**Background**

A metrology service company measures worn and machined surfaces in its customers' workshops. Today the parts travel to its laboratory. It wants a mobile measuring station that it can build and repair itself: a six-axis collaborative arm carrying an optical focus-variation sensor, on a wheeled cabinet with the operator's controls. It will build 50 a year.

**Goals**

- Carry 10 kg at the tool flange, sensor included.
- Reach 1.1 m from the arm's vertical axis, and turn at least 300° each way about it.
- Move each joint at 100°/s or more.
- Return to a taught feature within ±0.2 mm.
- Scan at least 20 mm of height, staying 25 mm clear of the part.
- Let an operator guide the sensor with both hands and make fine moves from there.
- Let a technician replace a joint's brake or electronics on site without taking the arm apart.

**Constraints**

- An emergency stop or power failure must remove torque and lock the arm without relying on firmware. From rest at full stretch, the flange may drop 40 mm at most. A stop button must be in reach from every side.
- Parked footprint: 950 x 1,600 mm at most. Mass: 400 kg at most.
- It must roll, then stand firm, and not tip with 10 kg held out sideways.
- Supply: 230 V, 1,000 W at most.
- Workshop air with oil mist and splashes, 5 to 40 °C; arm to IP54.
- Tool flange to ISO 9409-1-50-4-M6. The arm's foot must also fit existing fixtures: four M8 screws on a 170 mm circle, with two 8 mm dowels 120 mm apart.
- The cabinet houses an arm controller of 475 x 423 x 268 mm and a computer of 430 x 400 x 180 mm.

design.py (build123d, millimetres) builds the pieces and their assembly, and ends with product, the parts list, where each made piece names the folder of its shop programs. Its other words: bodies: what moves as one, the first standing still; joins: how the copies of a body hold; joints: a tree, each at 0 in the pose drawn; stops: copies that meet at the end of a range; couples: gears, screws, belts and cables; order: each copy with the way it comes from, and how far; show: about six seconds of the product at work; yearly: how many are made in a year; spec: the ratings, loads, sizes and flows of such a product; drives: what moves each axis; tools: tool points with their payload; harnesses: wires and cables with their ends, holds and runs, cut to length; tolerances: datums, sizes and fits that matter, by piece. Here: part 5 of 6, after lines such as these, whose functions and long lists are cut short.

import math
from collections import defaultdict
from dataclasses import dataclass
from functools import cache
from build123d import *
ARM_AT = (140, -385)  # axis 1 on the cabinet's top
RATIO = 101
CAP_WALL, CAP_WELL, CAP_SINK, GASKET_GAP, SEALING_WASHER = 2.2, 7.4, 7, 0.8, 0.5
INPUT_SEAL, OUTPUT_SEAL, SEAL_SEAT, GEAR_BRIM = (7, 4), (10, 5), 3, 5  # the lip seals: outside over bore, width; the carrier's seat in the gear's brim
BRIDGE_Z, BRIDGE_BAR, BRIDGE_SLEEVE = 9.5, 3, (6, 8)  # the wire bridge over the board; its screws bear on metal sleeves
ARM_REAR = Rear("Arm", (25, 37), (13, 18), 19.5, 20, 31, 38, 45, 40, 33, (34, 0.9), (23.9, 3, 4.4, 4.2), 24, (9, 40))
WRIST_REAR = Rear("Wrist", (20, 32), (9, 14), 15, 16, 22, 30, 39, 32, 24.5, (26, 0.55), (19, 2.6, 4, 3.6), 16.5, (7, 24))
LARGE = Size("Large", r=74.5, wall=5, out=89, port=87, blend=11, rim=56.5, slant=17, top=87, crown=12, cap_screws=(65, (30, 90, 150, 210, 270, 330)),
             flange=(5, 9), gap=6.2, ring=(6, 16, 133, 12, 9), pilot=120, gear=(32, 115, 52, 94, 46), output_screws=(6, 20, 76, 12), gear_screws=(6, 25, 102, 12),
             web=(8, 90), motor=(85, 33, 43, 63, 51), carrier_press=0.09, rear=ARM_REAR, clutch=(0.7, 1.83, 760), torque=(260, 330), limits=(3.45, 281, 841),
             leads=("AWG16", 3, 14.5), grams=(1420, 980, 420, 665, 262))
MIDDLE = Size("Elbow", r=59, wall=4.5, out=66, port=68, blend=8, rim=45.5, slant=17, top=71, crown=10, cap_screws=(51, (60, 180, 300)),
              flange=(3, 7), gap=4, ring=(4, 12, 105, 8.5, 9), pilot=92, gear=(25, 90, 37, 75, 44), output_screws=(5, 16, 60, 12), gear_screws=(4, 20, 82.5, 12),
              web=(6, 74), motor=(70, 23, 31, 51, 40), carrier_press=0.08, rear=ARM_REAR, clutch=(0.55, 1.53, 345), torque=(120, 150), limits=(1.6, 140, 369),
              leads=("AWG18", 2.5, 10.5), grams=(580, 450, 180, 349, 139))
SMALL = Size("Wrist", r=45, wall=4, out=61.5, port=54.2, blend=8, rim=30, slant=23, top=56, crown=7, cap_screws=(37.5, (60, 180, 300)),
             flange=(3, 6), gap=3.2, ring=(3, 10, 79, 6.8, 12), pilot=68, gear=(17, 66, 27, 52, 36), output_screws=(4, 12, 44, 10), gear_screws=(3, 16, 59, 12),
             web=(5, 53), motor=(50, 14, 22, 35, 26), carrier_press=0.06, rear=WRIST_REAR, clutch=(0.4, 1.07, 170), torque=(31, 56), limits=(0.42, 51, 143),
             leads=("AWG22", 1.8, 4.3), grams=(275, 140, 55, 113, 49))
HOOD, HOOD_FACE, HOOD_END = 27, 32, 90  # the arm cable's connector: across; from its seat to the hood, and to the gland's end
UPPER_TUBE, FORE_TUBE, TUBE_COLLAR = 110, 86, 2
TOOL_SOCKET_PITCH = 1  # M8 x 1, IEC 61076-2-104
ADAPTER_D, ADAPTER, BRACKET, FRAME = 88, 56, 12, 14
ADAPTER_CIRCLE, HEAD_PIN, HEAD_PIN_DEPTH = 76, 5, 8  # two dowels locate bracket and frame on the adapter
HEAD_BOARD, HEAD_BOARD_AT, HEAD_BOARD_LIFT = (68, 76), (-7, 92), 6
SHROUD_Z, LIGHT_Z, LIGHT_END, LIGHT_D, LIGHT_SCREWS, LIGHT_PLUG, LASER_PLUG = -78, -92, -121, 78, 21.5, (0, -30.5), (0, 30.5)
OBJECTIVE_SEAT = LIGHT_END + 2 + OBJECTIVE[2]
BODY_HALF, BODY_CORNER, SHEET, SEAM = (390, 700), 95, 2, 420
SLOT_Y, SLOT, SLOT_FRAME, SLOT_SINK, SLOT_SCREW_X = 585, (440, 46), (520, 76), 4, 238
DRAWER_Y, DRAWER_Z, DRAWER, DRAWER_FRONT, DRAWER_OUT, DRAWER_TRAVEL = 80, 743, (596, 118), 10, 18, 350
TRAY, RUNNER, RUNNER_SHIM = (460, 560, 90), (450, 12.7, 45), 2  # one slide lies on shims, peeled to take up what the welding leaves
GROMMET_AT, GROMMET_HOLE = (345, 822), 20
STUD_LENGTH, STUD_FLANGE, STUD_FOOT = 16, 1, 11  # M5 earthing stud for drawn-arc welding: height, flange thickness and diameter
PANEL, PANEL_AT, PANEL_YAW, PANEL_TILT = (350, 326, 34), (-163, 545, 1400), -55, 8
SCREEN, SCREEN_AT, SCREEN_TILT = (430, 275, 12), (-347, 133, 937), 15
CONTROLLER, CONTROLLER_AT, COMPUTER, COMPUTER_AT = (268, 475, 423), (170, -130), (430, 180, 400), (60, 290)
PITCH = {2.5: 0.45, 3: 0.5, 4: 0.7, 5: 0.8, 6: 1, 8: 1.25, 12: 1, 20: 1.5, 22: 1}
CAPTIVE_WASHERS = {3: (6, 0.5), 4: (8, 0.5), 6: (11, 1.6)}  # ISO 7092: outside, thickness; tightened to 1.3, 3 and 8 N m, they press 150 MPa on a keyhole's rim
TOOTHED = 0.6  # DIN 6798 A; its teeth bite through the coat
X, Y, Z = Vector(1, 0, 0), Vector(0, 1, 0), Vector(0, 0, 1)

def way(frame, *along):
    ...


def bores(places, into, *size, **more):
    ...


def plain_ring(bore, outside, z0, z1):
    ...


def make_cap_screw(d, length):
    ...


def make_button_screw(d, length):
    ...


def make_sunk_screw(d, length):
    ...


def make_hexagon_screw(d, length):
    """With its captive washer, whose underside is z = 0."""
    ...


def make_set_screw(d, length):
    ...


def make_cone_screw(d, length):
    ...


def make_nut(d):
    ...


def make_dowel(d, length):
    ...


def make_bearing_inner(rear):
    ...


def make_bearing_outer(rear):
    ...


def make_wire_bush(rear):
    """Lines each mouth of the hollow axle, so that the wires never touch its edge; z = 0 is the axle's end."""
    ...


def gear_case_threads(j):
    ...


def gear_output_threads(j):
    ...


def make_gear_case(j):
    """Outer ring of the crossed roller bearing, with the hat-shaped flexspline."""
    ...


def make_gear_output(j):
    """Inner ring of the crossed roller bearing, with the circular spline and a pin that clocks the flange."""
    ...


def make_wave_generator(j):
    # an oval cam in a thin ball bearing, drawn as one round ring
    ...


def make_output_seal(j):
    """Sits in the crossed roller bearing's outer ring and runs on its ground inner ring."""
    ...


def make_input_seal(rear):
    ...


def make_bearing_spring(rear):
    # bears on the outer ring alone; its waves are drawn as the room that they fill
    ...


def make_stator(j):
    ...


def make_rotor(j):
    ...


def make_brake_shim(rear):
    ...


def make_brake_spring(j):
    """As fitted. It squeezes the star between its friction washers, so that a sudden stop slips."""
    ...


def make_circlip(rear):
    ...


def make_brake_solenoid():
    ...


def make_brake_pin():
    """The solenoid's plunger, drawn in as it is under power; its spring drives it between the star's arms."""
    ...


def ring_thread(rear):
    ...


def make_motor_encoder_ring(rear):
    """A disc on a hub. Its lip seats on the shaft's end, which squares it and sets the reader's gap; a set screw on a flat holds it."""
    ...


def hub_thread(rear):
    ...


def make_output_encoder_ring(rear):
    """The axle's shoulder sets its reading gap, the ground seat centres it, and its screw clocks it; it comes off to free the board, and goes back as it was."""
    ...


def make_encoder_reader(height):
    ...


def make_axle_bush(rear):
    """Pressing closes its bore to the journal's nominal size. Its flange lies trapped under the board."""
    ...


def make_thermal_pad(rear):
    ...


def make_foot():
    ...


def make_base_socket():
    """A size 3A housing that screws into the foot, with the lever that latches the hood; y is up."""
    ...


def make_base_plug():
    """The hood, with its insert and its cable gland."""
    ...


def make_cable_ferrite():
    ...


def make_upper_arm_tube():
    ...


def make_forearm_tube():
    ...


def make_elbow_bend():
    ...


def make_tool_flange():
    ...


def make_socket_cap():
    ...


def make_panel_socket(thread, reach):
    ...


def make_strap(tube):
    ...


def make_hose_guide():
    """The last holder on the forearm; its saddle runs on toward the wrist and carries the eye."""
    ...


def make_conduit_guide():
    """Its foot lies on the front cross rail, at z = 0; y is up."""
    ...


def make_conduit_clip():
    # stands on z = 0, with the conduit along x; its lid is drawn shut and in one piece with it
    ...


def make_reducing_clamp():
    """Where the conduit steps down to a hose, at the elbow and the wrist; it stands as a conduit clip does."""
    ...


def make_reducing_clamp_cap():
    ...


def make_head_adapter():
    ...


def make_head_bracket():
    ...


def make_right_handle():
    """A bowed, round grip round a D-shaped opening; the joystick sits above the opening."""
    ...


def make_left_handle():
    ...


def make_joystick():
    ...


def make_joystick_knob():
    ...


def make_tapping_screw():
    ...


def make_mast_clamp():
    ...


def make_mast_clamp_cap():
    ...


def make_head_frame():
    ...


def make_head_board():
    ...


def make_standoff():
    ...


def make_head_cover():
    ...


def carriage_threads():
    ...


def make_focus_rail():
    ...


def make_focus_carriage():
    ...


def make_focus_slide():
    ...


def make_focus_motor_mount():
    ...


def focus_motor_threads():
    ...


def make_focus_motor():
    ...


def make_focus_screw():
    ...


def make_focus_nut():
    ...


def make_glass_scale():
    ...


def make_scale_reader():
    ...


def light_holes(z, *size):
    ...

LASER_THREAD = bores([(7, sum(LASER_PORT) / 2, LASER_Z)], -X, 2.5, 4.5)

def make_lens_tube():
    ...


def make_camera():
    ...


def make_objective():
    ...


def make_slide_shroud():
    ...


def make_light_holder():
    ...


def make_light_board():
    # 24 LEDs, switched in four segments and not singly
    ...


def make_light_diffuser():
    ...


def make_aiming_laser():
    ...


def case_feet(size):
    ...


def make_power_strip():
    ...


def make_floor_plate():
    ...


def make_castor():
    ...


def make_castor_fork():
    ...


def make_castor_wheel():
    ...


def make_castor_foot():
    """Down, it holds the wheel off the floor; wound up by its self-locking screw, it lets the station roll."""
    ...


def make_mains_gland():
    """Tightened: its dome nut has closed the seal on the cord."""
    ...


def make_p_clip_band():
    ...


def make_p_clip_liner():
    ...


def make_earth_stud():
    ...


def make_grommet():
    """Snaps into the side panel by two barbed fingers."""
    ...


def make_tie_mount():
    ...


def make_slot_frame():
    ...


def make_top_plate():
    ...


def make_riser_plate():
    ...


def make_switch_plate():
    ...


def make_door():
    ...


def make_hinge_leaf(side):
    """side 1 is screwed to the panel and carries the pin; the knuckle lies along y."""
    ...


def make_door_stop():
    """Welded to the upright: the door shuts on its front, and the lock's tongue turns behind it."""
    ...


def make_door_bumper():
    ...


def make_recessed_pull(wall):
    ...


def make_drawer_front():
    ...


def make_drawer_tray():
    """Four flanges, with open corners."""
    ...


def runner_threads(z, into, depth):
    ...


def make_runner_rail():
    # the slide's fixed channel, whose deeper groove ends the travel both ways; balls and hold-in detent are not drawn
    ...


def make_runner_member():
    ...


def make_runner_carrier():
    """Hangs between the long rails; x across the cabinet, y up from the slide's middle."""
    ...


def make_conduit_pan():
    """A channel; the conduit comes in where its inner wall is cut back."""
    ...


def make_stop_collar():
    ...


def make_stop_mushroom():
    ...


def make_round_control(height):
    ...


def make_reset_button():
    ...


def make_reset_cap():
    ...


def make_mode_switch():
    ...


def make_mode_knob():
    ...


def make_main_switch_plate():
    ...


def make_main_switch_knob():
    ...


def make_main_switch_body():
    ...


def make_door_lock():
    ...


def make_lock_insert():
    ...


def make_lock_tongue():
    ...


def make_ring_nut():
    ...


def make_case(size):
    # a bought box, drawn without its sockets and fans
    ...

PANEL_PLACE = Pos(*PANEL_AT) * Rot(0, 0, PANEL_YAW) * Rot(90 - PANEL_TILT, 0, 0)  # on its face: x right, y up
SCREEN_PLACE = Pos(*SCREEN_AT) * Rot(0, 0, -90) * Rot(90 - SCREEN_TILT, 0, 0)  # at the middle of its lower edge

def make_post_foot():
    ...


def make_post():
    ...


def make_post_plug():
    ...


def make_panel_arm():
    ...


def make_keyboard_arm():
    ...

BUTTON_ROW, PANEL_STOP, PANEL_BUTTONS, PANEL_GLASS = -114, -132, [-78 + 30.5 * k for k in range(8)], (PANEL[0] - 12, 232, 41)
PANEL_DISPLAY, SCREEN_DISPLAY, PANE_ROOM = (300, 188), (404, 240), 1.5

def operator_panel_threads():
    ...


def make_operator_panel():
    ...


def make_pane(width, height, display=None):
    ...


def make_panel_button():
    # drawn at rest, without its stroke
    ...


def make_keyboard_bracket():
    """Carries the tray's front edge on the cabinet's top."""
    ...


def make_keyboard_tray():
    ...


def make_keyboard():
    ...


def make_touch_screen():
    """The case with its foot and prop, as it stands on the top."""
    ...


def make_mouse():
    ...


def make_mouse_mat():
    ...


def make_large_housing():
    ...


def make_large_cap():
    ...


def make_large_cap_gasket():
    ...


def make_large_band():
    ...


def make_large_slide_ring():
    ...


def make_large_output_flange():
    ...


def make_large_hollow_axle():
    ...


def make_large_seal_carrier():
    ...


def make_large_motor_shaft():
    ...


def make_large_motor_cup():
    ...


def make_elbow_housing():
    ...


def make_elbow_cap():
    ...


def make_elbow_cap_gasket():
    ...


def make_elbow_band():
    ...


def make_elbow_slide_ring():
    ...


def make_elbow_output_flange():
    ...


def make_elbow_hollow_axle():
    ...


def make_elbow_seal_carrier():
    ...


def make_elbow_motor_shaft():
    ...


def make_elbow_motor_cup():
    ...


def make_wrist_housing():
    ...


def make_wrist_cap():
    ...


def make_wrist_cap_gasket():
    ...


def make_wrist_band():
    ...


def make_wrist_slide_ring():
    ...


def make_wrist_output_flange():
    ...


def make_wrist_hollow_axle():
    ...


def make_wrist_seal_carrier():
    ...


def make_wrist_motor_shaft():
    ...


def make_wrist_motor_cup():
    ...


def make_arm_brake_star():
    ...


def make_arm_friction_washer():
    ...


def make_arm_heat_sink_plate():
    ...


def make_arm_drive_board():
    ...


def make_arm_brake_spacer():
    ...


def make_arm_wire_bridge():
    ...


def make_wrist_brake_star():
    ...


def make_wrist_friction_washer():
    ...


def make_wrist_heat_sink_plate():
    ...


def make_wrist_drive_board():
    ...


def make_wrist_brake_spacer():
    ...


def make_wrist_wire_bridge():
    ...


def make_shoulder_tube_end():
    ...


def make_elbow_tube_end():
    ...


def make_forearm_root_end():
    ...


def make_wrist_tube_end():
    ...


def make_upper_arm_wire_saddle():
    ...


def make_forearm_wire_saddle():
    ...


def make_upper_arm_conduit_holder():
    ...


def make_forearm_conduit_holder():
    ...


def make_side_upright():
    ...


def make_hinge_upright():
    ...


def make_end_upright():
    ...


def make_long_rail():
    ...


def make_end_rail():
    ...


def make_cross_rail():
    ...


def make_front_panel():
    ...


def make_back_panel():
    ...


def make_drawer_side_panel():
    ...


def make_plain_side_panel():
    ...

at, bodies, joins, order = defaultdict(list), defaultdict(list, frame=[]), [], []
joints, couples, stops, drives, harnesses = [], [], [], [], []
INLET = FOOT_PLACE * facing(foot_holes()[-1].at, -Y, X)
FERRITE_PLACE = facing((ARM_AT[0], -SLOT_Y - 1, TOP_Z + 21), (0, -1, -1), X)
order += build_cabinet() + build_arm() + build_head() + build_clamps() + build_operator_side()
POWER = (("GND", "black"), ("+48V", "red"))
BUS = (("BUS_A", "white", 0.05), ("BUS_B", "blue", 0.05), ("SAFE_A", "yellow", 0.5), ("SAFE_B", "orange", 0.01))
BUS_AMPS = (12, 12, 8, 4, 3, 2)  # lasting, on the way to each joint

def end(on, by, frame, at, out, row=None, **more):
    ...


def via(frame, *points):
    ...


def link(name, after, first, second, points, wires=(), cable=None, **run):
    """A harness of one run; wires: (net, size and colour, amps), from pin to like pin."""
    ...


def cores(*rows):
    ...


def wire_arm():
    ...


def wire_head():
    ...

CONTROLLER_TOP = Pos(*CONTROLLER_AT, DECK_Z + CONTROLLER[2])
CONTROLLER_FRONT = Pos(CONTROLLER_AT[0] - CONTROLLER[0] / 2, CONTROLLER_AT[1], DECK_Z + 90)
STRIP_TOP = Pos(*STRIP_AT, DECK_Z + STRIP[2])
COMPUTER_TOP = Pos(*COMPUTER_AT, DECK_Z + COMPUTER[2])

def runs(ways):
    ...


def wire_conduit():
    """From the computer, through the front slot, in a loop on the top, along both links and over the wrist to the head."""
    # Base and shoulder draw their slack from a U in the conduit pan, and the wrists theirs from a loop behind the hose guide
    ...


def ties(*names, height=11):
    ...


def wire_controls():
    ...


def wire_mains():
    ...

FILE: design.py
def wire_units():
    controller, computer = "Arm controller-1", "Measuring computer-1"
    for name, outlet, inlet, over, amps in (("Controller", 0, end(controller, "C13", CONTROLLER_FRONT, (0, -120, 270), -X, Y), (-85, -250, 400), 3),
                                            ("Computer", 80, end(computer, "C13", COMPUTER_TOP, (-120, -COMPUTER[1] / 2, -100), -Y, X), (-60, -90, 400), 1.5)):
        link(f"{name} mains", "Power strip-1", end("Power strip-1", "C13", STRIP_TOP, (0, outlet, 0), Z, X, keyed="either outlet will do"), inlet, [over],
             cable={"kind": "3x1 mains cable", "d": 7, "amps": amps})
    link("Network", computer, end(controller, "RJ45", CONTROLLER_TOP, (-60, 200, 0), Z, X), end(computer, "RJ45", COMPUTER_TOP, (40, -50, 0), Z, X, keyed="by colour"), [(105, 155, 620)],
         cable={"kind": "Cat6", "d": 5.5, "amps": 0.1})
    link("Arm cable", "Cable ferrite-1", end("Base socket-1", "heavy-duty", INLET, (0, 0, HOOD_END), Z, drawn="Base plug-1", amps=40),
         end(controller, "heavy-duty", CONTROLLER_TOP, (-30, -190, 0), Z, X, amps=40),
         [*via(FERRITE_PLACE, (0, 0, -13), (0, 0, 13)), (ARM_AT[0], -SLOT_Y - 16, 870), (ARM_AT[0] + 25, -595, 750), (ARM_AT[0] + 20, -520, 700), (ARM_AT[0] + 10, -370, 700)],
         cable={"kind": "hybrid cable 2x2.5 and two screened pairs", "d": 8, "cores": cores(*[(*row, BUS_AMPS[0]) for row in POWER], *BUS)})
    link("Panel cable", "Keyboard-1", end("Operator panel-1", "M12 8", PANEL_PLACE, (150, -100, -PANEL[2]), -Z, exit=way(PANEL_PLACE, -Y)),
         end(controller, "M12 8", CONTROLLER_TOP, (-20, 140, 0), Z, keyed="by colour"),
         [(20, 520, 1100), (90, SLOT_Y, 940), (95, SLOT_Y - 10, 830), (140, 420, 680), (150, 120, 670)],
         cable={"kind": "8x0.25 screened cable", "d": 6, "cores": cores(("+24V", "brown", 1), ("GND", "blue", 1), ("DATA_A", "white", 0.05), ("DATA_B", "green", 0.05),
                                                                        *[(f"PANEL_STOP_{n}", colour, 0.05) for n, colour in enumerate(("yellow", "grey", "pink", "red"), 1)])})
    harnesses.append({
        "name": "Screen cable", "after": "Touch screen-1", "cables": [{"kind": "USB cable black", "d": 5, "from": "screen", "to": "computer", "amps": 1.5}],
        "ends": {"screen": end("Touch screen-1", "mould", SCREEN_PLACE, (-SCREEN[0] / 2, 105, -7), -X), "computer": end(computer, "USB-C", COMPUTER_TOP, (130, 40, 0), Z, X)},
        "holds": ties("inside", "behind"),
        "runs": runs(((None, "screen", [(-325, 380, 1032), (-365, 382, 1000), (-412, 365, 935), (-423, 350, 875), (-415, 345, 835), (-BODY_HALF[0], *GROMMET_AT)], "inside"),
                      (None, "inside", [], "behind"), (None, "behind", [(185, 335, 740)], "computer")))})


wire_arm()
wire_head()
wire_conduit()
wire_controls()
wire_mains()
wire_units()

# ================================================================ pieces
def made(folder, material, finish, **more):
    return {"folder": folder, "material": material, "finish": finish, **more}


def bought(name, material, finish, grams, **more):
    return {"bought": name, "material": material, "finish": finish, "grams": grams, **more}


def tapped(holes):
    return [{"male": False, "d": h.d, "pitch": PITCH[h.d], "from": h.at, "to": h.at + h.into * h.depth} for h in holes]


def threaded(d, z0, z1, male=True, pitch=None):
    return [{"male": male, "d": d, "pitch": pitch or PITCH[d], "from": (0, 0, z0), "to": (0, 0, z1)}]

def ring_screw(d, length, grams):
    return bought(f"hexagon screw M{d}x{length} 8.8 with captive washer", "steel", "zinc steel", grams, threads=threaded(d, 0, CAPTIVE_WASHERS[d][1] - length))


def gear_name(j):
    return f"strain wave reducer, high-torque hollow hat unit {j.gear[0]} with crossed roller bearing, {RATIO} to 1, {j.limits[1]} N m mean, {j.limits[2]} momentary"


def seal_name(j):
    return f"rotary shaft seal {j.gear[3]} x {j.gear[3] + OUTPUT_SEAL[0]} x {OUTPUT_SEAL[1]}, NBR, which the gear's maker supplies for its size {j.gear[0]} unit"


def motor_name(j):
    return f"frameless torque motor {j.motor[0]} x {j.motor[1]}, bore {j.motor[4]}, {j.limits[0]} N m, 48 V"


def spring_name(j):
    (outside, fitted), (thick, free, force) = j.rear.spring, j.clutch
    return f"disc spring made to order, {outside} x {j.rear.tail + 0.4} x {thick}, free height {free}, {force} N at {fitted}"


ALU, CAST, STEEL, SHEET_STEEL = "aluminium 6061-T6", "aluminium A356", "mild steel S235", "steel DC01"
GREY, BLUE, DARK, BLACK, BRIGHT = "#8b8e98 paint", "#a5d3ec paint", "#4b4e4c paint", "#17181a anodised", "aluminium"
FOCUS_DRIVE, GUIDE = "lead screw stepper motor NEMA 11, Tr5 x 1, with nut, 24 V 0.7 A", "profile rail and carriage, miniature wide 15, with end stops"
BRAKE, STOP_BUTTON = "spring-applied pin brake solenoid 24 V 2 W, stroke 3", "emergency stop button 22 mm, 40 mm head, twist release"
MAIN_SWITCH, RUNNERS, HINGE = "main switch 16 A, red and yellow, four-hole fixing 48 x 48, covered terminals", "ball-bearing drawer slide 45 x 450, hold-in detent 25 N", "surface hinge 40 x 50"
OPERATOR_PANEL, TOUCH_SCREEN = "15 inch operator panel with a contact board for nine controls, 24 V 25 W", "19.5 inch touch screen on its stand, 20 W"
RESET, SELECTOR, JOYSTICK = "push button 22 mm, blue", "selector switch 22 mm, two positions", "two-axis Hall thumb joystick with push switch, 3.3 V"
CASTOR, LOCK = "levelling castor, wheel 63, plate 92, 250 kg", "quarter-turn cabinet lock for a 22 x 20 double-D hole, with detent, square key 7"
BASE_CONNECTOR, P_CLIP = "heavy-duty connector pair, size 3A with latch, 48 V 40 A, bus and two safety lines", "P-clip 7 mm, band 12 wide, rubber-lined steel, M5"


def placed(piece, shape):
    return [place * shape for place in at[piece]]


if __name__ == "__main__":
    assembly = Compound(children=[
        *placed("Large housing", make_large_housing()),  # Large housing
        *placed("Large cap", make_large_cap()),  # Large cap
        *placed("Large cap gasket", make_large_cap_gasket()),  # Large cap gasket
        *placed("Large band", make_large_band()),  # Large band
        *placed("Large slide ring", make_large_slide_ring()),  # Large slide ring
        *placed("Large output flange", make_large_output_flange()),  # Large output flange
        *placed("Large hollow axle", make_large_hollow_axle()),  # Large hollow axle
        *placed("Large seal carrier", make_large_seal_carrier()),  # Large seal carrier
        *placed("Large motor shaft", make_large_motor_shaft()),  # Large motor shaft
        *placed("Large motor cup", make_large_motor_cup()),  # Large motor cup
        *placed("Large gear case", make_gear_case(LARGE)),  # Large gear case
        *placed("Large gear output", make_gear_output(LARGE)),  # Large gear output
        *placed("Large wave generator", make_wave_generator(LARGE)),  # Large wave generator
        *placed("Large stator", make_stator(LARGE)),  # Large stator
        *placed("Large rotor", make_rotor(LARGE)),  # Large rotor
        *placed("Large output seal", make_output_seal(LARGE)),  # Large output seal
        *placed("Large brake spring", make_brake_spring(LARGE)),  # Large brake spring
        *placed("Elbow housing", make_elbow_housing()),  # Elbow housing
        *placed("Elbow cap", make_elbow_cap()),  # Elbow cap
        *placed("Elbow cap gasket", make_elbow_cap_gasket()),  # Elbow cap gasket
        *placed("Elbow band", make_elbow_band()),  # Elbow band
        *placed("Elbow slide ring", make_elbow_slide_ring()),  # Elbow slide ring
        *placed("Elbow output flange", make_elbow_output_flange()),  # Elbow output flange
        *placed("Elbow hollow axle", make_elbow_hollow_axle()),  # Elbow hollow axle
        *placed("Elbow seal carrier", make_elbow_seal_carrier()),  # Elbow seal carrier
        *placed("Elbow motor shaft", make_elbow_motor_shaft()),  # Elbow motor shaft
        *placed("Elbow motor cup", make_elbow_motor_cup()),  # Elbow motor cup
        *placed("Elbow gear case", make_gear_case(MIDDLE)),  # Elbow gear case
        *placed("Elbow gear output", make_gear_output(MIDDLE)),  # Elbow gear output
        *placed("Elbow wave generator", make_wave_generator(MIDDLE)),  # Elbow wave generator
        *placed("Elbow stator", make_stator(MIDDLE)),  # Elbow stator
        *placed("Elbow rotor", make_rotor(MIDDLE)),  # Elbow rotor
        *placed("Elbow output seal", make_output_seal(MIDDLE)),  # Elbow output seal
        *placed("Elbow brake spring", make_brake_spring(MIDDLE)),  # Elbow brake spring
        *placed("Wrist housing", make_wrist_housing()),  # Wrist housing
        *placed("Wrist cap", make_wrist_cap()),  # Wrist cap
        *placed("Wrist cap gasket", make_wrist_cap_gasket()),  # Wrist cap gasket
        *placed("Wrist band", make_wrist_band()),  # Wrist band
        *placed("Wrist slide ring", make_wrist_slide_ring()),  # Wrist slide ring
        *placed("Wrist output flange", make_wrist_output_flange()),  # Wrist output flange
        *placed("Wrist hollow axle", make_wrist_hollow_axle()),  # Wrist hollow axle
        *placed("Wrist seal carrier", make_wrist_seal_carrier()),  # Wrist seal carrier
        *placed("Wrist motor shaft", make_wrist_motor_shaft()),  # Wrist motor shaft
        *placed("Wrist motor cup", make_wrist_motor_cup()),  # Wrist motor cup
        *placed("Wrist gear case", make_gear_case(SMALL)),  # Wrist gear case
        *placed("Wrist gear output", make_gear_output(SMALL)),  # Wrist gear output
        *placed("Wrist wave generator", make_wave_generator(SMALL)),  # Wrist wave generator
        *placed("Wrist stator", make_stator(SMALL)),  # Wrist stator
        *placed("Wrist rotor", make_rotor(SMALL)),  # Wrist rotor
        *placed("Wrist output seal", make_output_seal(SMALL)),  # Wrist output seal
        *placed("Wrist brake spring", make_brake_spring(SMALL)),  # Wrist brake spring
        *placed("Arm brake star", make_arm_brake_star()),  # Arm brake star
        *placed("Arm friction washer", make_arm_friction_washer()),  # Arm friction washer
        *placed("Arm heat sink plate", make_arm_heat_sink_plate()),  # Arm heat sink plate
        *placed("Arm drive board", make_arm_drive_board()),  # Arm drive board
        *placed("Arm bearing inner ring", make_bearing_inner(ARM_REAR)),  # Arm bearing inner ring
        *placed("Arm bearing outer ring", make_bearing_outer(ARM_REAR)),  # Arm bearing outer ring
        *placed("Arm brake spacer", make_arm_brake_spacer()),  # Arm brake spacer
        *placed("Arm brake shim", make_brake_shim(ARM_REAR)),  # Arm brake shim
        *placed("Arm wire bridge", make_arm_wire_bridge()),  # Arm wire bridge
        *placed("Arm circlip", make_circlip(ARM_REAR)),  # Arm circlip
        *placed("Arm input seal", make_input_seal(ARM_REAR)),  # Arm input seal
        *placed("Arm bearing spring", make_bearing_spring(ARM_REAR)),  # Arm bearing spring
        *placed("Arm motor encoder ring", make_motor_encoder_ring(ARM_REAR)),  # Arm motor encoder ring
        *placed("Arm output encoder ring", make_output_encoder_ring(ARM_REAR)),  # Arm output encoder ring
        *placed("Arm axle bush", make_axle_bush(ARM_REAR)),  # Arm axle bush
        *placed("Arm wire bush", make_wire_bush(ARM_REAR)),  # Arm wire bush
        *placed("Wrist brake star", make_wrist_brake_star()),  # Wrist brake star
        *placed("Wrist friction washer", make_wrist_friction_washer()),  # Wrist friction washer
        *placed("Wrist heat sink plate", make_wrist_heat_sink_plate()),  # Wrist heat sink plate
        *placed("Wrist drive board", make_wrist_drive_board()),  # Wrist drive board
        *placed("Wrist bearing inner ring", make_bearing_inner(WRIST_REAR)),  # Wrist bearing inner ring
        *placed("Wrist bearing outer ring", make_bearing_outer(WRIST_REAR)),  # Wrist bearing outer ring
        *placed("Wrist brake spacer", make_wrist_brake_spacer()),  # Wrist brake spacer
        *placed("Wrist brake shim", make_brake_shim(WRIST_REAR)),  # Wrist brake shim
        *placed("Wrist wire bridge", make_wrist_wire_bridge()),  # Wrist wire bridge
        *placed("Bridge sleeve", plain_ring(3.2, BRIDGE_SLEEVE[0], 0, BRIDGE_SLEEVE[1])),  # Bridge sleeve
        *placed("Wrist circlip", make_circlip(WRIST_REAR)),  # Wrist circlip
        *placed("Wrist input seal", make_input_seal(WRIST_REAR)),  # Wrist input seal
        *placed("Wrist bearing spring", make_bearing_spring(WRIST_REAR)),  # Wrist bearing spring
        *placed("Wrist motor encoder ring", make_motor_encoder_ring(WRIST_REAR)),  # Wrist motor encoder ring
        *placed("Wrist output encoder ring", make_output_encoder_ring(WRIST_REAR)),  # Wrist output encoder ring
        *placed("Wrist axle bush", make_axle_bush(WRIST_REAR)),  # Wrist axle bush
        *placed("Wrist wire bush", make_wire_bush(WRIST_REAR)),  # Wrist wire bush
        *placed("Brake solenoid", make_brake_solenoid()),  # Brake solenoid
        *placed("Brake pin", make_brake_pin()),  # Brake pin
        *placed("Thermal pad", make_thermal_pad(WRIST_REAR)),  # Thermal pad
        *placed("Arm thermal pad", make_thermal_pad(ARM_REAR)),  # Arm thermal pad
        *placed("Motor encoder reader", make_encoder_reader(6)),  # Motor encoder reader
        *placed("Output encoder reader", make_encoder_reader(2)),  # Output encoder reader
        *placed("Foot", make_foot()),  # Foot
        *placed("Tool flange", make_tool_flange()),  # Tool flange
        *placed("Upper arm tube", make_upper_arm_tube()),  # Upper arm tube
        *placed("Forearm tube", make_forearm_tube()),  # Forearm tube
        *placed("Light holder", make_light_holder()),  # Light holder
        *placed("Focus slide", make_focus_slide()),  # Focus slide
        *placed("Focus motor mount", make_focus_motor_mount()),  # Focus motor mount
        *placed("Shoulder tube end", make_shoulder_tube_end()),  # Shoulder tube end
        *placed("Elbow tube end", make_elbow_tube_end()),  # Elbow tube end
        *placed("Forearm root end", make_forearm_root_end()),  # Forearm root end
        *placed("Wrist tube end", make_wrist_tube_end()),  # Wrist tube end
        *placed("Elbow bend", make_elbow_bend()),  # Elbow bend
        *placed("Base socket", make_base_socket()),  # Base socket
        *placed("Base plug", make_base_plug()),  # Base plug
        *placed("Cable ferrite", make_cable_ferrite()),  # Cable ferrite
        *placed("Tool socket", make_panel_socket(8, 10)),  # Tool socket
        *placed("Socket cap", make_socket_cap()),  # Socket cap
        *placed("Head socket", make_panel_socket(12, FRAME)),  # Head socket
        *placed("Camera socket", make_panel_socket(12, FRAME)),  # Camera socket
        *placed("Upper arm wire saddle", make_upper_arm_wire_saddle()),  # Upper arm wire saddle
        *placed("Forearm wire saddle", make_forearm_wire_saddle()),  # Forearm wire saddle
        *placed("Upper arm conduit holder", make_upper_arm_conduit_holder()),  # Upper arm conduit holder
        *placed("Upper arm strap", make_strap(UPPER_TUBE)),  # Upper arm strap
        *placed("Forearm conduit holder", make_forearm_conduit_holder()),  # Forearm conduit holder
        *placed("Forearm strap", make_strap(FORE_TUBE)),  # Forearm strap
        *placed("Head adapter", make_head_adapter()),  # Head adapter
        *placed("Head bracket", make_head_bracket()),  # Head bracket
        *placed("Head frame", make_head_frame()),  # Head frame
        *placed("Riser plate", make_riser_plate()),  # Riser plate
        *placed("Right handle", make_right_handle()),  # Right handle
        *placed("Left handle", make_left_handle()),  # Left handle
        *placed("Mast clamp", make_mast_clamp()),  # Mast clamp
        *placed("Mast clamp cap", make_mast_clamp_cap()),  # Mast clamp cap
        *placed("Hose guide", make_hose_guide()),  # Hose guide
        *placed("Conduit guide", make_conduit_guide()),  # Conduit guide
        *placed("Reducing clamp", make_reducing_clamp()),  # Reducing clamp
        *placed("Reducing clamp cap", make_reducing_clamp_cap()),  # Reducing clamp cap
        *placed("Head cover", make_head_cover()),  # Head cover
        *placed("Slide shroud", make_slide_shroud()),  # Slide shroud
        *placed("Light diffuser", make_light_diffuser()),  # Light diffuser
        *placed("Head board", make_head_board()),  # Head board
        *placed("Light board", make_light_board()),  # Light board
        *placed("Nut M4", make_nut(4)),  # Nut M4
        *placed("Nut M5", make_nut(5)),  # Nut M5
        *placed("Nut M8", make_nut(8)),  # Nut M8
        *placed("Washer M5", plain_ring(5.3, 10, 0, 1)),  # Washer M5
        *placed("Sealing washer", plain_ring(3.2, 7, 0, SEALING_WASHER)),  # Sealing washer
        *placed("Joystick", make_joystick()),  # Joystick
        *placed("Joystick knob", make_joystick_knob()),  # Joystick knob
        *placed("Tapping screw", make_tapping_screw()),  # Tapping screw
        *placed("Standoff", make_standoff()),  # Standoff
        *placed("Focus rail", make_focus_rail()),  # Focus rail
        *placed("Focus carriage", make_focus_carriage()),  # Focus carriage
        *placed("Focus motor", make_focus_motor()),  # Focus motor
        *placed("Focus screw", make_focus_screw()),  # Focus screw
        *placed("Focus nut", make_focus_nut()),  # Focus nut
        *placed("Glass scale", make_glass_scale()),  # Glass scale
        *placed("Scale reader", make_scale_reader()),  # Scale reader
        *placed("Lens tube", make_lens_tube()),  # Lens tube
        *placed("Camera", make_camera()),  # Camera
        *placed("Objective", make_objective()),  # Objective
        *placed("Aiming laser", make_aiming_laser()),  # Aiming laser
        *placed("Side upright", make_side_upright()),  # Side upright
        *placed("Hinge upright", make_hinge_upright()),  # Hinge upright
        *placed("End upright", make_end_upright()),  # End upright
        *placed("Long rail", make_long_rail()),  # Long rail
        *placed("End rail", make_end_rail()),  # End rail
        *placed("Cross rail", make_cross_rail()),  # Cross rail
        *placed("Floor plate", make_floor_plate()),  # Floor plate
        *placed("Runner carrier", make_runner_carrier()),  # Runner carrier
        *placed("Door stop", make_door_stop()),  # Door stop
        *placed("Post foot", make_post_foot()),  # Post foot
        *placed("Post", make_post()),  # Post
        *placed("Top plate", make_top_plate()),  # Top plate
        *placed("Slot frame", make_slot_frame()),  # Slot frame
        *placed("Front panel", make_front_panel()),  # Front panel
        *placed("Back panel", make_back_panel()),  # Back panel
        *placed("Drawer side panel", make_drawer_side_panel()),  # Drawer side panel
        *placed("Plain side panel", make_plain_side_panel()),  # Plain side panel
        *placed("Door", make_door()),  # Door
        *placed("Drawer tray", make_drawer_tray()),  # Drawer tray
        *placed("Drawer front", make_drawer_front()),  # Drawer front
        *placed("Switch plate", make_switch_plate()),  # Switch plate
        *placed("Conduit pan", make_conduit_pan()),  # Conduit pan
        *placed("Keyboard bracket", make_keyboard_bracket()),  # Keyboard bracket
        *placed("Keyboard tray", make_keyboard_tray()),  # Keyboard tray
        *placed("Castor", make_castor()),  # Castor
        *placed("Castor fork", make_castor_fork()),  # Castor fork
        *placed("Castor wheel", make_castor_wheel()),  # Castor wheel
        *placed("Castor foot", make_castor_foot()),  # Castor foot
        *placed("Earth stud", make_earth_stud()),  # Earth stud
        *placed("Power strip", make_power_strip()),  # Power strip
        *placed("Grommet", make_grommet()),  # Grommet
        *placed("Post plug", make_post_plug()),  # Post plug
        *placed("Toothed washer M4", plain_ring(4.3, 8, 0, TOOTHED)),  # Toothed washer M4
        *placed("Toothed washer M5", plain_ring(5.3, 10, 0, TOOTHED)),  # Toothed washer M5
        *placed("Tie mount", make_tie_mount()),  # Tie mount
        *placed("Conduit clip", make_conduit_clip()),  # Conduit clip
        *placed("P-clip band", make_p_clip_band()),  # P-clip band
        *placed("P-clip liner", make_p_clip_liner()),  # P-clip liner
        *placed("Mains gland", make_mains_gland()),  # Mains gland
        *placed("Arm controller", make_case(CONTROLLER)),  # Arm controller
        *placed("Measuring computer", make_case(COMPUTER)),  # Measuring computer
        *placed("Hinge pin leaf", make_hinge_leaf(1)),  # Hinge pin leaf
        *placed("Hinge door leaf", make_hinge_leaf(-1)),  # Hinge door leaf
        *placed("Door bumper", make_door_bumper()),  # Door bumper
        *placed("Door lock", make_door_lock()),  # Door lock
        *placed("Lock insert", make_lock_insert()),  # Lock insert
        *placed("Lock tongue", make_lock_tongue()),  # Lock tongue
        *placed("Door pull", make_recessed_pull(SHEET)),  # Door pull
        *placed("Drawer pull", make_recessed_pull(DRAWER_FRONT)),  # Drawer pull
        *placed("Runner rail", make_runner_rail()),  # Runner rail
        *placed("Runner member", make_runner_member()),  # Runner member
        *placed("Runner shim", plain_ring(4.3, 16, 0, RUNNER_SHIM)),  # Runner shim
        *placed("Stop collar", make_stop_collar()),  # Stop collar
        *placed("Stop mushroom", make_stop_mushroom()),  # Stop mushroom
        *placed("Green lamp", make_round_control(11)),  # Green lamp
        *placed("Yellow lamp", make_round_control(11)),  # Yellow lamp
        *placed("Red lamp", make_round_control(11)),  # Red lamp
        *placed("Reset button", make_reset_button()),  # Reset button
        *placed("Reset cap", make_reset_cap()),  # Reset cap
        *placed("Mode switch", make_mode_switch()),  # Mode switch
        *placed("Mode knob", make_mode_knob()),  # Mode knob
        *placed("Main switch plate", make_main_switch_plate()),  # Main switch plate
        *placed("Main switch knob", make_main_switch_knob()),  # Main switch knob
        *placed("Main switch body", make_main_switch_body()),  # Main switch body
        *placed("Ring nut", make_ring_nut()),  # Ring nut
        *placed("Panel arm", make_panel_arm()),  # Panel arm
        *placed("Keyboard arm", make_keyboard_arm()),  # Keyboard arm
        *placed("Operator panel", make_operator_panel()),  # Operator panel
        *placed("Panel glass", make_pane(*PANEL_GLASS[:2], PANEL_DISPLAY)),  # Panel glass
        *placed("Panel display", make_pane(*PANEL_DISPLAY)),  # Panel display
        *placed("Green panel button", make_panel_button()),  # Green panel button
        *placed("Red panel button", make_panel_button()),  # Red panel button
        *placed("White panel button", make_panel_button()),  # White panel button
        *placed("Touch screen", make_touch_screen()),  # Touch screen
        *placed("Screen glass", make_pane(SCREEN[0] - 4, SCREEN[1] - 4, SCREEN_DISPLAY)),  # Screen glass
        *placed("Screen display", make_pane(*SCREEN_DISPLAY)),  # Screen display
        *placed("Keyboard", make_keyboard()),  # Keyboard
        *placed("Mouse", make_mouse()),  # Mouse
        *placed("Mouse mat", make_mouse_mat()),  # Mouse mat
        *placed("Button screw M4x8", make_button_screw(4, 8)),  # Button screw M4x8
        *placed("Button screw M4x10", make_button_screw(4, 10)),  # Button screw M4x10
        *placed("Button screw M4x16", make_button_screw(4, 16)),  # Button screw M4x16
        *placed("Cap screw M8x20", make_cap_screw(8, 20)),  # Cap screw M8x20
        *placed("Cap screw M6x16", make_cap_screw(6, 16)),  # Cap screw M6x16
        *placed("Button screw M5x6", make_button_screw(5, 6)),  # Button screw M5x6
        *placed("Button screw M5x8", make_button_screw(5, 8)),  # Button screw M5x8
        *placed("Button screw M5x12", make_button_screw(5, 12)),  # Button screw M5x12
        *placed("Sunk screw M4x12", make_sunk_screw(4, 12)),  # Sunk screw M4x12
        *placed("Cap screw M5x20", make_cap_screw(5, 20)),  # Cap screw M5x20
        *placed("Cap screw M8x35", make_cap_screw(8, 35)),  # Cap screw M8x35
        *placed("Cap screw M6x20", make_cap_screw(6, 20)),  # Cap screw M6x20
        *placed("Hexagon screw M6x16", make_hexagon_screw(6, 16)),  # Hexagon screw M6x16
        *placed("Alignment screw M3x16", make_set_screw(3, 16)),  # Alignment screw M3x16
        *placed("Cap screw M6x25", make_cap_screw(6, 25)),  # Cap screw M6x25
        *placed("Cap screw M3x6", make_cap_screw(3, 6)),  # Cap screw M3x6
        *placed("Cap screw M3x25", make_cap_screw(3, 25)),  # Cap screw M3x25
        *placed("Cone screw M2.5x4", make_cone_screw(2.5, 4)),  # Cone screw M2.5x4
        *placed("Set screw M2.5x4", make_set_screw(2.5, 4)),  # Set screw M2.5x4
        *placed("Cap screw M3x16", make_cap_screw(3, 16)),  # Cap screw M3x16
        *placed("Cap screw M3x35", make_cap_screw(3, 35)),  # Cap screw M3x35
        *placed("Cap screw M3x50", make_cap_screw(3, 50)),  # Cap screw M3x50
        *placed("Cap screw M5x16", make_cap_screw(5, 16)),  # Cap screw M5x16
        *placed("Hexagon screw M4x12", make_hexagon_screw(4, 12)),  # Hexagon screw M4x12
        *placed("Cap screw M4x20", make_cap_screw(4, 20)),  # Cap screw M4x20
        *placed("Cap screw M3x20", make_cap_screw(3, 20)),  # Cap screw M3x20
        *placed("Cap screw M3x45", make_cap_screw(3, 45)),  # Cap screw M3x45
        *placed("Cap screw M4x12", make_cap_screw(4, 12)),  # Cap screw M4x12
        *placed("Hexagon screw M3x10", make_hexagon_screw(3, 10)),  # Hexagon screw M3x10
        *placed("Alignment screw M3x12", make_set_screw(3, 12)),  # Alignment screw M3x12
        *placed("Dowel 8x20", make_dowel(8, 20)),  # Dowel 8x20
        *placed("Dowel 4x8", make_dowel(4, 8)),  # Dowel 4x8
        *placed("Dowel 4x6", make_dowel(4, 6)),  # Dowel 4x6
        *placed("Cap screw M3x8", make_cap_screw(3, 8)),  # Cap screw M3x8
        *placed("Cap screw M2.5x14", make_cap_screw(2.5, 14)),  # Cap screw M2.5x14
        *placed("Cap screw M4x16", make_cap_screw(4, 16)),  # Cap screw M4x16
        *placed("Set screw M4x8", make_set_screw(4, 8)),  # Set screw M4x8
        *placed("Set screw M3x8", make_set_screw(3, 8)),  # Set screw M3x8
        *placed("Dowel 6x14", make_dowel(6, 14)),  # Dowel 6x14
        *placed("Dowel 5x28", make_dowel(HEAD_PIN, BRACKET + 2 * HEAD_PIN_DEPTH)),  # Dowel 5x28
        *placed("Button screw M3x8", make_button_screw(3, 8)),  # Button screw M3x8
        *placed("Button screw M5x14", make_button_screw(5, 14)),  # Button screw M5x14
        *placed("Button screw M5x16", make_button_screw(5, 16)),  # Button screw M5x16
        *placed("Cap screw M5x12", make_cap_screw(5, 12)),  # Cap screw M5x12
    ])

product = {
    "name": "Measuring cobot",
    "yearly": 50,
    "pieces": {
        "Large housing": made("large_housing", CAST, GREY),
        "Large cap": made("large_cap", "PA12", BLUE),
        "Large cap gasket": made("large_cap_gasket", "foam", "black rubber"),
        "Large band": made("large_band", "rubber NBR", "black rubber"),
        "Large slide ring": made("large_slide_ring", "PTFE", "grey plastic", flexible=True),
        "Large output flange": made("large_output_flange", "steel C45", "nickel"),
        "Large hollow axle": made("large_hollow_axle", ALU, BRIGHT),
        "Large seal carrier": made("large_seal_carrier", ALU, BRIGHT),
        "Large motor shaft": made("large_motor_shaft", "alloy steel 42CrMo4", "steel"),
        "Large motor cup": made("large_motor_cup", ALU, BRIGHT),
        "Large gear case": bought(gear_name(LARGE), "alloy steel", "grey steel", LARGE.grams[0], threads=tapped(gear_case_threads(LARGE))),
        "Large gear output": bought(gear_name(LARGE), "bearing steel", "bright steel", LARGE.grams[1], threads=tapped(gear_output_threads(LARGE))),
        "Large wave generator": bought(gear_name(LARGE), "alloy steel", "bright steel", LARGE.grams[2]),
        "Large stator": bought(motor_name(LARGE), "laminated silicon steel, copper", "copper", LARGE.grams[3]),
        "Large rotor": bought(motor_name(LARGE), "steel ring with neodymium magnets", "nickel", LARGE.grams[4]),
        "Large output seal": bought(seal_name(LARGE), "rubber NBR", "black rubber", 6),
        "Large brake spring": bought(spring_name(LARGE), "spring steel", "blackened steel", 2.2),
        "Elbow housing": made("elbow_housing", CAST, GREY),
        "Elbow cap": made("elbow_cap", "PA12", BLUE),
        "Elbow cap gasket": made("elbow_cap_gasket", "foam", "black rubber"),
        "Elbow band": made("elbow_band", "rubber NBR", "black rubber"),
        "Elbow slide ring": made("elbow_slide_ring", "PTFE", "grey plastic", flexible=True),
        "Elbow output flange": made("elbow_output_flange", "steel C45", "nickel"),
        "Elbow hollow axle": made("elbow_hollow_axle", ALU, BRIGHT),
        "Elbow seal carrier": made("elbow_seal_carrier", ALU, BRIGHT),
        "Elbow motor shaft": made("elbow_motor_shaft", "alloy steel 42CrMo4", "steel"),
        "Elbow motor cup": made("elbow_motor_cup", ALU, BRIGHT),
        "Elbow gear case": bought(gear_name(MIDDLE), "alloy steel", "grey steel", MIDDLE.grams[0], threads=tapped(gear_case_threads(MIDDLE))),
        "Elbow gear output": bought(gear_name(MIDDLE), "bearing steel", "bright steel", MIDDLE.grams[1], threads=tapped(gear_output_threads(MIDDLE))),
        "Elbow wave generator": bought(gear_name(MIDDLE), "alloy steel", "bright steel", MIDDLE.grams[2]),
        "Elbow stator": bought(motor_name(MIDDLE), "laminated silicon steel, copper", "copper", MIDDLE.grams[3]),
        "Elbow rotor": bought(motor_name(MIDDLE), "steel ring with neodymium magnets", "nickel", MIDDLE.grams[4]),
        "Elbow output seal": bought(seal_name(MIDDLE), "rubber NBR", "black rubber", 5),
        "Elbow brake spring": bought(spring_name(MIDDLE), "spring steel", "blackened steel", 1.9),
        "Wrist housing": made("wrist_housing", CAST, GREY),
        "Wrist cap": made("wrist_cap", "PA12", BLUE),
        "Wrist cap gasket": made("wrist_cap_gasket", "foam", "black rubber"),
        "Wrist band": made("wrist_band", "rubber NBR", "black rubber"),
        "Wrist slide ring": made("wrist_slide_ring", "PTFE", "grey plastic", flexible=True),
        "Wrist output flange": made("wrist_output_flange", "steel C45", "nickel"),
        "Wrist hollow axle": made("wrist_hollow_axle", ALU, BRIGHT),
        "Wrist seal carrier": made("wrist_seal_carrier", ALU, BRIGHT),
        "Wrist motor shaft": made("wrist_motor_shaft", "alloy steel 42CrMo4", "steel"),
        "Wrist motor cup": made("wrist_motor_cup", ALU, BRIGHT),
        "Wrist gear case": bought(gear_name(SMALL), "alloy steel", "grey steel", SMALL.grams[0], threads=tapped(gear_case_threads(SMALL))),
        "Wrist gear output": bought(gear_name(SMALL), "bearing steel", "bright steel", SMALL.grams[1], threads=tapped(gear_output_threads(SMALL))),
        "Wrist wave generator": bought(gear_name(SMALL), "alloy steel", "bright steel", SMALL.grams[2]),
        "Wrist stator": bought(motor_name(SMALL), "laminated silicon steel, copper", "copper", SMALL.grams[3]),
        "Wrist rotor": bought(motor_name(SMALL), "steel ring with neodymium magnets", "nickel", SMALL.grams[4]),
        "Wrist output seal": bought(seal_name(SMALL), "rubber NBR", "black rubber", 3.5),
        "Wrist brake spring": bought(spring_name(SMALL), "spring steel", "blackened steel", 0.7),
        "Arm brake star": made("arm_brake_star", "wear steel 450 HB", "blackened steel"),
        "Arm friction washer": made("arm_friction_washer", "phosphor bronze", "bronze"),
        "Arm heat sink plate": made("arm_heat_sink_plate", ALU, BRIGHT),
        "Arm drive board": made("arm_drive_board", "FR4", "green plastic"),
        "Arm bearing inner ring": {"bought": "BEARING 6805"},
        "Arm bearing outer ring": {"bought": "BEARING 6805"},
        "Arm brake spacer": made("arm_brake_spacer", "steel C45", "steel"),
        "Arm brake shim": bought("shim ring 25 x 35 x 0.3, steel, DIN 988", "steel", "steel", 1.1),
        "Arm wire bridge": made("arm_wire_bridge", "PA12", "white plastic"),
        "Arm circlip": bought("shaft circlip DIN 471 25 x 1.2, groove 23.9 x 1.3", "spring steel", "blackened steel", 1.8),
        "Arm input seal": bought("rotary shaft seal 30 x 37 x 4, NBR", "rubber NBR", "black rubber", 2),
        "Arm bearing spring": bought("wave spring washer for a 37 bore, free height 3, 90 N at 1.5", "spring steel", "blackened steel", 0.8),
        "Arm motor encoder ring": bought("incremental encoder disc 41 on a hub, bore 25", "stainless steel", "steel", 15, threads=tapped(ring_thread(ARM_REAR))),
        "Arm output encoder ring": bought("absolute magnetic encoder ring 31, bore 16 H6", "stainless steel", "blackened steel", 11, threads=tapped(hub_thread(ARM_REAR))),
        "Arm axle bush": bought("flanged polymer bush 17 x 19 x 5, bore 17 H9 once pressed into 19 H7", "acetal (POM)", "white plastic", 0.4),
        "Arm wire bush": bought("flanged polymer bush for a 13 bore, 5 long", "acetal (POM)", "white plastic", 0.3),
        "Wrist brake star": made("wrist_brake_star", "wear steel 450 HB", "blackened steel"),
        "Wrist friction washer": made("wrist_friction_washer", "phosphor bronze", "bronze"),
        "Wrist heat sink plate": made("wrist_heat_sink_plate", ALU, BRIGHT),
        "Wrist drive board": made("wrist_drive_board", "FR4", "green plastic"),
        "Wrist bearing inner ring": {"bought": "BEARING 6804"},
        "Wrist bearing outer ring": {"bought": "BEARING 6804"},
        "Wrist brake spacer": made("wrist_brake_spacer", "steel C45", "steel"),
        "Wrist brake shim": bought("shim ring 20 x 28 x 0.3, steel, DIN 988", "steel", "steel", 0.7),
        "Wrist wire bridge": made("wrist_wire_bridge", "PA12", "white plastic"),
        "Bridge sleeve": bought("aluminium round spacer M3 x 8, plain, outside 6", "aluminium", "aluminium", 0.45),
        "Wrist circlip": bought("shaft circlip DIN 471 20 x 1.2, groove 19 x 1.3", "spring steel", "blackened steel", 1.3),
        "Wrist input seal": bought("rotary shaft seal 25 x 32 x 4, NBR", "rubber NBR", "black rubber", 2),
        "Wrist bearing spring": bought("wave spring washer for a 32 bore, free height 3, 90 N at 1.5", "spring steel", "blackened steel", 0.8),
        "Wrist motor encoder ring": bought("incremental encoder disc 33 on a hub, bore 20", "stainless steel", "steel", 11, threads=tapped(ring_thread(WRIST_REAR))),
        "Wrist output encoder ring": bought("absolute magnetic encoder ring 27, bore 12 H6", "stainless steel", "blackened steel", 9, threads=tapped(hub_thread(WRIST_REAR))),
        "Wrist axle bush": bought("flanged polymer bush 13 x 15 x 5, bore 13 H9 once pressed into 15 H7", "acetal (POM)", "white plastic", 0.4),
        "Wrist wire bush": bought("flanged polymer bush for a 9 bore, 5 long", "acetal (POM)", "white plastic", 0.3),
        "Brake solenoid": bought(BRAKE, "zinc steel, copper", "zinc steel", 9),
        "Brake pin": bought(BRAKE, "hardened steel", "steel", 2),
        "Thermal pad": bought("thermal gap pad 7 x 24 x 3.5", "silicone", "grey rubber", 1.2),
        "Arm thermal pad": bought("thermal gap pad 9 x 40 x 3.5", "silicone", "grey rubber", 2.6),
        "Motor encoder reader": bought("reflective optical encoder reader, A B index, 3.3 V", "epoxy", "black plastic", 0.4),
        "Output encoder reader": bought("absolute magnetic encoder reader, 18 bit, SSI, 3.3 V", "epoxy", "black plastic", 0.2),
        "Foot": made("foot", ALU, BRIGHT),
        "Tool flange": made("tool_flange", ALU, BRIGHT),
        "Upper arm tube": made("upper_arm_tube", ALU, BRIGHT),
        "Forearm tube": made("forearm_tube", ALU, BRIGHT),
        "Light holder": made("light_holder", ALU, BRIGHT),
        "Focus slide": made("focus_slide", ALU, BRIGHT),
        "Focus motor mount": made("focus_motor_mount", ALU, BRIGHT),
        "Shoulder tube end": made("shoulder_tube_end", ALU, BRIGHT),
        "Elbow tube end": made("elbow_tube_end", ALU, BRIGHT),
        "Forearm root end": made("forearm_root_end", ALU, BRIGHT),
        "Wrist tube end": made("wrist_tube_end", ALU, BRIGHT),
        "Elbow bend": made("elbow_bend", CAST, GREY),
        "Base socket": bought(BASE_CONNECTOR, "zinc die casting", "zinc steel", 60, threads=threaded(20, 0, -12)),
        "Base plug": bought(BASE_CONNECTOR, "zinc die casting", "zinc steel", 90),
        "Cable ferrite": bought("snap-on cable ferrite, bore 9", "ferrite in nylon", "white plastic", 55),
        "Tool socket": bought("M8 panel socket, 8 pins, thread M8 x 1", "nickel-plated brass", "nickel", 8,
                              threads=threaded(8, 0, -10, pitch=TOOL_SOCKET_PITCH) + threaded(8, 3, 11, pitch=TOOL_SOCKET_PITCH)),

        "Socket cap": bought("screw cap for an M8 socket, IP67", "PA6", "light grey plastic", 1, threads=threaded(8, 0, 8.5, False, TOOL_SOCKET_PITCH)),
        "Head socket": bought("M12 panel socket, A-coded, 8 pins", "nickel-plated brass", "nickel", 18, threads=threaded(12, 0, -14)),
        "Camera socket": bought("M12 panel socket, X-coded, 8 pins", "nickel-plated brass", "nickel", 18, threads=threaded(12, 0, -14)),
        "Upper arm wire saddle": made("upper_arm_wire_saddle", "PA12", "white plastic"),
        "Forearm wire saddle": made("forearm_wire_saddle", "PA12", "white plastic"),
        "Upper arm conduit holder": made("upper_arm_conduit_holder", "PA12", "black plastic"),
        "Upper arm strap": bought("worm drive hose clip 110, band 12", "stainless steel", "stainless steel", 35, flexible=True),
        "Forearm conduit holder": made("forearm_conduit_holder", "PA12", "black plastic"),
        "Forearm strap": bought("worm drive hose clip 86, band 12", "stainless steel", "stainless steel", 35, flexible=True),
        "Head adapter": made("head_adapter", ALU, BLACK),
        "Head bracket": made("head_bracket", ALU, BLACK),
        "Head frame": made("head_frame", ALU, BLACK),
        "Riser plate": made("riser_plate", ALU, BLACK),
        "Right handle": made("right_handle", "PA12", "black plastic"),
        "Left handle": made("left_handle", "PA12", "black plastic"),
        "Mast clamp": made("mast_clamp", "PA12", "black plastic"),
        "Mast clamp cap": made("mast_clamp_cap", "PA12", "black plastic"),
        "Hose guide": made("hose_guide", "PA12", "black plastic"),
        "Conduit guide": made("conduit_guide", "PA12", "black plastic"),
        "Reducing clamp": made("reducing_clamp", "PA12", "black plastic"),
        "Reducing clamp cap": made("reducing_clamp_cap", "PA12", "black plastic"),
        "Head cover": made("head_cover", "PA12", "#b9bbbd paint"),
        "Slide shroud": made("slide_shroud", "PA12", "#9a9ca0 paint"),
        "Light diffuser": made("light_diffuser", "resin", "white plastic"),
        "Head board": made("head_board", "FR4", "green plastic"),
        "Light board": made("light_board", "FR4", "white plastic"),
        "Nut M4": {"bought": "ISO4032 M4"},
        "Nut M5": {"bought": "ISO4032 M5"},
        "Nut M8": {"bought": "ISO4032 M8"},
        "Washer M5": {"bought": "ISO7089 M5"},
        "Sealing washer": {"bought": "NYLON M3"},
        "Joystick": bought(JOYSTICK, "PA6", "black plastic", 21),
        "Joystick knob": bought(JOYSTICK, "PA6", "black plastic", 4),
        "Tapping screw": {"bought": "TAPPING 2.9x9.5"},
        "Standoff": bought("board pillar M3, 6 high, with a stud 6 long", "brass", "brass", 1.3, threads=threaded(3, 0, -6) + threaded(3, HEAD_BOARD_LIFT, 1, False)),
        "Focus rail": bought(GUIDE, "bearing steel", "steel", 270),
        "Focus carriage": bought(GUIDE, "bearing steel", "steel", 140, threads=tapped(carriage_threads())),
        "Focus motor": bought(FOCUS_DRIVE, "steel, copper", "blackened steel", 110, threads=tapped(focus_motor_threads())),
        "Focus screw": bought(FOCUS_DRIVE, "stainless steel", "steel", 14),
        "Focus nut": bought(FOCUS_DRIVE, "brass", "brass", 14),
        "Glass scale": bought("glass scale 40 long, 20 um pitch", "glass", "clear", 2),
        "Scale reader": bought("linear encoder read head, 3.3 V", "aluminium", "black plastic", 18),
        "Lens tube": bought("tube lens, C-mount to M26, with a beam splitter and a coaxial port 6 across", "aluminium, glass", "black paint", 320, threads=tapped(light_holes(SHROUD_Z + 2, 3, 8) + LASER_THREAD) + threaded(26, OBJECTIVE_SEAT, OBJECTIVE_SEAT + 6, False, 0.7) + threaded(25.4, 45, 49, True, 0.8)),
        "Camera": bought("colour camera 4 megapixels, GigE with PoE, C-mount, 3 W", "aluminium", "black paint", 90, threads=threaded(25.4, 45, 51, False, 0.8)),
        "Objective": bought("long working distance objective 10x, M26, working distance 48", "brass, glass", "nickel", 210, threads=threaded(26, OBJECTIVE_SEAT, OBJECTIVE_SEAT + 5, True, 0.7)),
        "Aiming laser": bought("collimated laser module 650 nm 1 mW, 5 to 30 V", "brass", "brass", 2),
        "Side upright": made("side_upright", STEEL, DARK),
        "Hinge upright": made("hinge_upright", STEEL, DARK),
        "End upright": made("end_upright", STEEL, DARK),
        "Long rail": made("long_rail", STEEL, DARK),
        "End rail": made("end_rail", STEEL, DARK),
        "Cross rail": made("cross_rail", STEEL, DARK),
        "Floor plate": made("floor_plate", STEEL, DARK),
        "Runner carrier": made("runner_carrier", STEEL, DARK),
        "Door stop": made("door_stop", STEEL, DARK),
        "Post foot": made("post_foot", STEEL, DARK),
        "Post": made("post", STEEL, "#a9aaa8 paint"),
        "Top plate": made("top_plate", ALU, "#3a3c3a paint"),
        "Slot frame": made("slot_frame", "aluminium 5052-H32", "#2f312f anodised"),
        "Front panel": made("front_panel", SHEET_STEEL, DARK),
        "Back panel": made("back_panel", SHEET_STEEL, DARK),
        "Drawer side panel": made("drawer_side_panel", SHEET_STEEL, DARK),
        "Plain side panel": made("plain_side_panel", SHEET_STEEL, DARK),
        "Door": made("door", SHEET_STEEL, DARK),
        "Drawer tray": made("drawer_tray", SHEET_STEEL, DARK),
        "Drawer front": made("drawer_front", "aluminium 5052-H32", DARK),
        "Switch plate": made("switch_plate", "aluminium 5052-H32", BRIGHT),
        "Conduit pan": made("conduit_pan", SHEET_STEEL, DARK),
        "Keyboard bracket": made("keyboard_bracket", "aluminium 5052-H32", BRIGHT),
        "Keyboard tray": made("keyboard_tray", "aluminium 5052-H32", BRIGHT),
        "Castor": bought(CASTOR, "zinc steel", "zinc steel", 450),
        "Castor fork": bought(CASTOR, "aluminium", "black paint", 480),
        "Castor wheel": bought(CASTOR, "nylon", "black plastic", 100),
        "Castor foot": bought(CASTOR, "steel", "black paint", 170),
        "Earth stud": bought("earthing weld stud M5 x 16 with an 11 mm flange", "mild steel", "steel", 3, threads=threaded(5, STUD_FLANGE, STUD_LENGTH)),
        "Power strip": bought("power strip with covered screw terminals, a cord grip, a 10 A circuit breaker and two IEC outlets, 230 V", "aluminium", "black paint", 450),
        "Grommet": bought("snap-in nylon cable bush for a 20 mm hole in a 2 mm panel", "PA6", "black plastic", 1.1),
        "Post plug": bought("ribbed end plug for tube 40 x 40 x 3 to 5", "polyethylene", "black plastic", 9),
        "Toothed washer M4": bought("toothed lock washer DIN 6798 A, M4", "spring steel", "zinc steel", 0.2),
        "Toothed washer M5": bought("toothed lock washer DIN 6798 A, M5", "spring steel", "zinc steel", 0.2),
        "Tie mount": bought("self-adhesive tie mount 25 x 25", "PA6", "white plastic", 1.4),
        "Conduit clip": bought("conduit clip with lid, for 40 across", "PA6", "black plastic", 25),
        "P-clip band": bought(P_CLIP, "zinc steel", "zinc steel", 4.7),
        "P-clip liner": bought(P_CLIP, "rubber", "black rubber", 0.8, flexible=True),
        "Mains gland": bought("cable gland M20 x 1.5, cable 7 to 13 mm, nylon, IP68", "PA6", "black plastic", 12, threads=threaded(20, 0, -8)),
        "Arm controller": bought("arm control box with safety board and two 24 V 1 A safety outputs, electronic fuse and braking energy absorber, 230 V in, 48 V out, 600 W, 25 A peak", "steel", "light grey paint", 17000, threads=tapped(bores(case_feet(CONTROLLER), Z, 6, 14))),
        "Measuring computer": bought("industrial computer with 24 V output, 230 V 300 W", "steel", "black paint", 11000, threads=tapped(bores(case_feet(COMPUTER), Z, 6, 14))),
        "Hinge pin leaf": bought(HINGE, "zinc", "black paint", 35),
        "Hinge door leaf": bought(HINGE, "zinc", "black paint", 28),
        "Door bumper": bought("self-adhesive rubber bumper 20 x 10", "rubber", "black rubber", 3.5),
        "Door lock": bought(LOCK, "zinc", "black paint", 22, threads=threaded(22, 0, -14)),
        "Lock insert": bought(LOCK, "zinc", "chrome", 18),
        "Lock tongue": bought(LOCK, "zinc steel", "zinc steel", 22),
        "Door pull": bought("snap-in recessed pull 120 x 28, for a 2 mm wall", "ABS", "#2a2b2a plastic", 14),
        "Drawer pull": bought("snap-in recessed pull 120 x 28, for a 10 mm wall", "ABS", "#2a2b2a plastic", 14),
        "Runner rail": bought(RUNNERS, "zinc steel", "zinc steel", 330, threads=tapped(runner_threads(0, Z, 5))),
        "Runner member": bought(RUNNERS, "zinc steel", "zinc steel", 220, threads=tapped(runner_threads(RUNNER[1], -Z, 6))),
        "Runner shim": bought("peelable shim washer 4.3 x 16, 4 thick in layers of 0.1, peeled to fit", "stainless steel", "steel", 3),
        "Stop collar": bought(STOP_BUTTON, "PA6", "#e8c51c plastic", 25, threads=threaded(22, 0, -14)),
        "Stop mushroom": bought(STOP_BUTTON, "PA6", "#d02a3c plastic", 15),
        "Green lamp": bought("signal lamp 22 mm, green, 24 V", "PC", "green plastic", 12, threads=threaded(22, 0, -14)),
        "Yellow lamp": bought("signal lamp 22 mm, yellow, 24 V", "PC", "yellow plastic", 12, threads=threaded(22, 0, -14)),
        "Red lamp": bought("signal lamp 22 mm, red, 24 V", "PC", "red plastic", 12, threads=threaded(22, 0, -14)),
        "Reset button": bought(RESET, "PA6", "black plastic", 12, threads=threaded(22, 0, -14)),
        "Reset cap": bought(RESET, "PA6", "#4a86c0 plastic", 3),
        "Mode switch": bought(SELECTOR, "PA6", "black plastic", 14, threads=threaded(22, 0, -14)),
        "Mode knob": bought(SELECTOR, "PA6", "black plastic", 6),
        "Main switch plate": bought(MAIN_SWITCH, "PA6", "#f0b814 plastic", 50),
        "Main switch knob": bought(MAIN_SWITCH, "PA6", "#b8281e plastic", 20),
        "Main switch body": bought(MAIN_SWITCH, "PA6", "grey plastic", 80),
        "Ring nut": bought("ring nut M22 x 1", "PA6", "black plastic", 2, threads=threaded(22, -SHEET, -SHEET - 8, False)),
        "Panel arm": bought("swivel support arm, VESA 100, 150 long", "aluminium", "aluminium", 600),
        "Keyboard arm": bought("swivel support arm, VESA 100, 220 long", "aluminium", "aluminium", 700),
        "Operator panel": bought(OPERATOR_PANEL, "aluminium", "#c4c4c2 paint", 4200, threads=tapped(operator_panel_threads())),
        "Panel glass": bought(OPERATOR_PANEL, "glass", "#45484a plastic", 120),
        "Panel display": bought(OPERATOR_PANEL, "glass", "#8ec8d4 plastic", 300),
        "Green panel button": bought("flush push button 22 mm, green", "PC", "#58a830 plastic", 8, threads=threaded(22, 0, -14)),
        "Red panel button": bought("flush push button 22 mm, red", "PC", "#8c2038 plastic", 8, threads=threaded(22, 0, -14)),
        "White panel button": bought("flush push button 22 mm, white", "PC", "#d8d8d8 plastic", 8, threads=threaded(22, 0, -14)),
        "Touch screen": bought(TOUCH_SCREEN, "ABS", "#1c1d1f plastic", 2600),
        "Screen glass": bought(TOUCH_SCREEN, "glass", "black plastic", 90),
        "Screen display": bought(TOUCH_SCREEN, "glass", "#b4b2bc plastic", 480),
        "Keyboard": bought("wireless compact keyboard", "ABS", "#6a6c6a plastic", 420),
        "Mouse": bought("wireless mouse", "ABS", "#202126 plastic", 95),
        "Mouse mat": bought("mouse mat 186 x 220", "PVC", "#8c7c80 plastic", 70),
        "Button screw M4x8": {"bought": "ISO7380 M4x8", "finish": "blackened steel"},
        "Button screw M4x10": {"bought": "ISO7380 M4x10", "finish": "blackened steel"},
        "Button screw M4x16": {"bought": "ISO7380 M4x16", "finish": "blackened steel"},
        "Cap screw M8x20": {"bought": "ISO4762 M8x20"},
        "Cap screw M6x16": {"bought": "ISO4762 M6x16"},
        "Button screw M5x6": {"bought": "ISO7380 M5x6"},
        "Button screw M5x8": {"bought": "ISO7380 M5x8", "finish": "blackened steel"},
        "Button screw M5x12": {"bought": "ISO7380 M5x12"},
        "Sunk screw M4x12": {"bought": "ISO10642 M4x12", "finish": "blackened steel"},
        "Cap screw M5x20": {"bought": "ISO4762 M5x20"},
        "Cap screw M8x35": {"bought": "ISO4762 M8x35"},
        "Cap screw M6x20": {"bought": "ISO4762 M6x20"},
        "Hexagon screw M6x16": ring_screw(6, 16, 6.2),
        "Alignment screw M3x16": {"bought": "ISO4026 M3x16"},
        "Cap screw M6x25": {"bought": "ISO4762 M6x25"},
        "Cap screw M3x6": {"bought": "ISO4762 M3x6"},
        "Cap screw M3x25": {"bought": "ISO4762 M3x25"},
        "Cone screw M2.5x4": bought("set screw with cone point ISO 4027 M2.5x4", "steel", "blackened steel", 0.1, threads=threaded(2.5, 0, -3)),
        "Set screw M2.5x4": {"bought": "ISO4026 M2.5x4"},
        "Cap screw M3x16": {"bought": "ISO4762 M3x16"},
        "Cap screw M3x35": {"bought": "ISO4762 M3x35"},
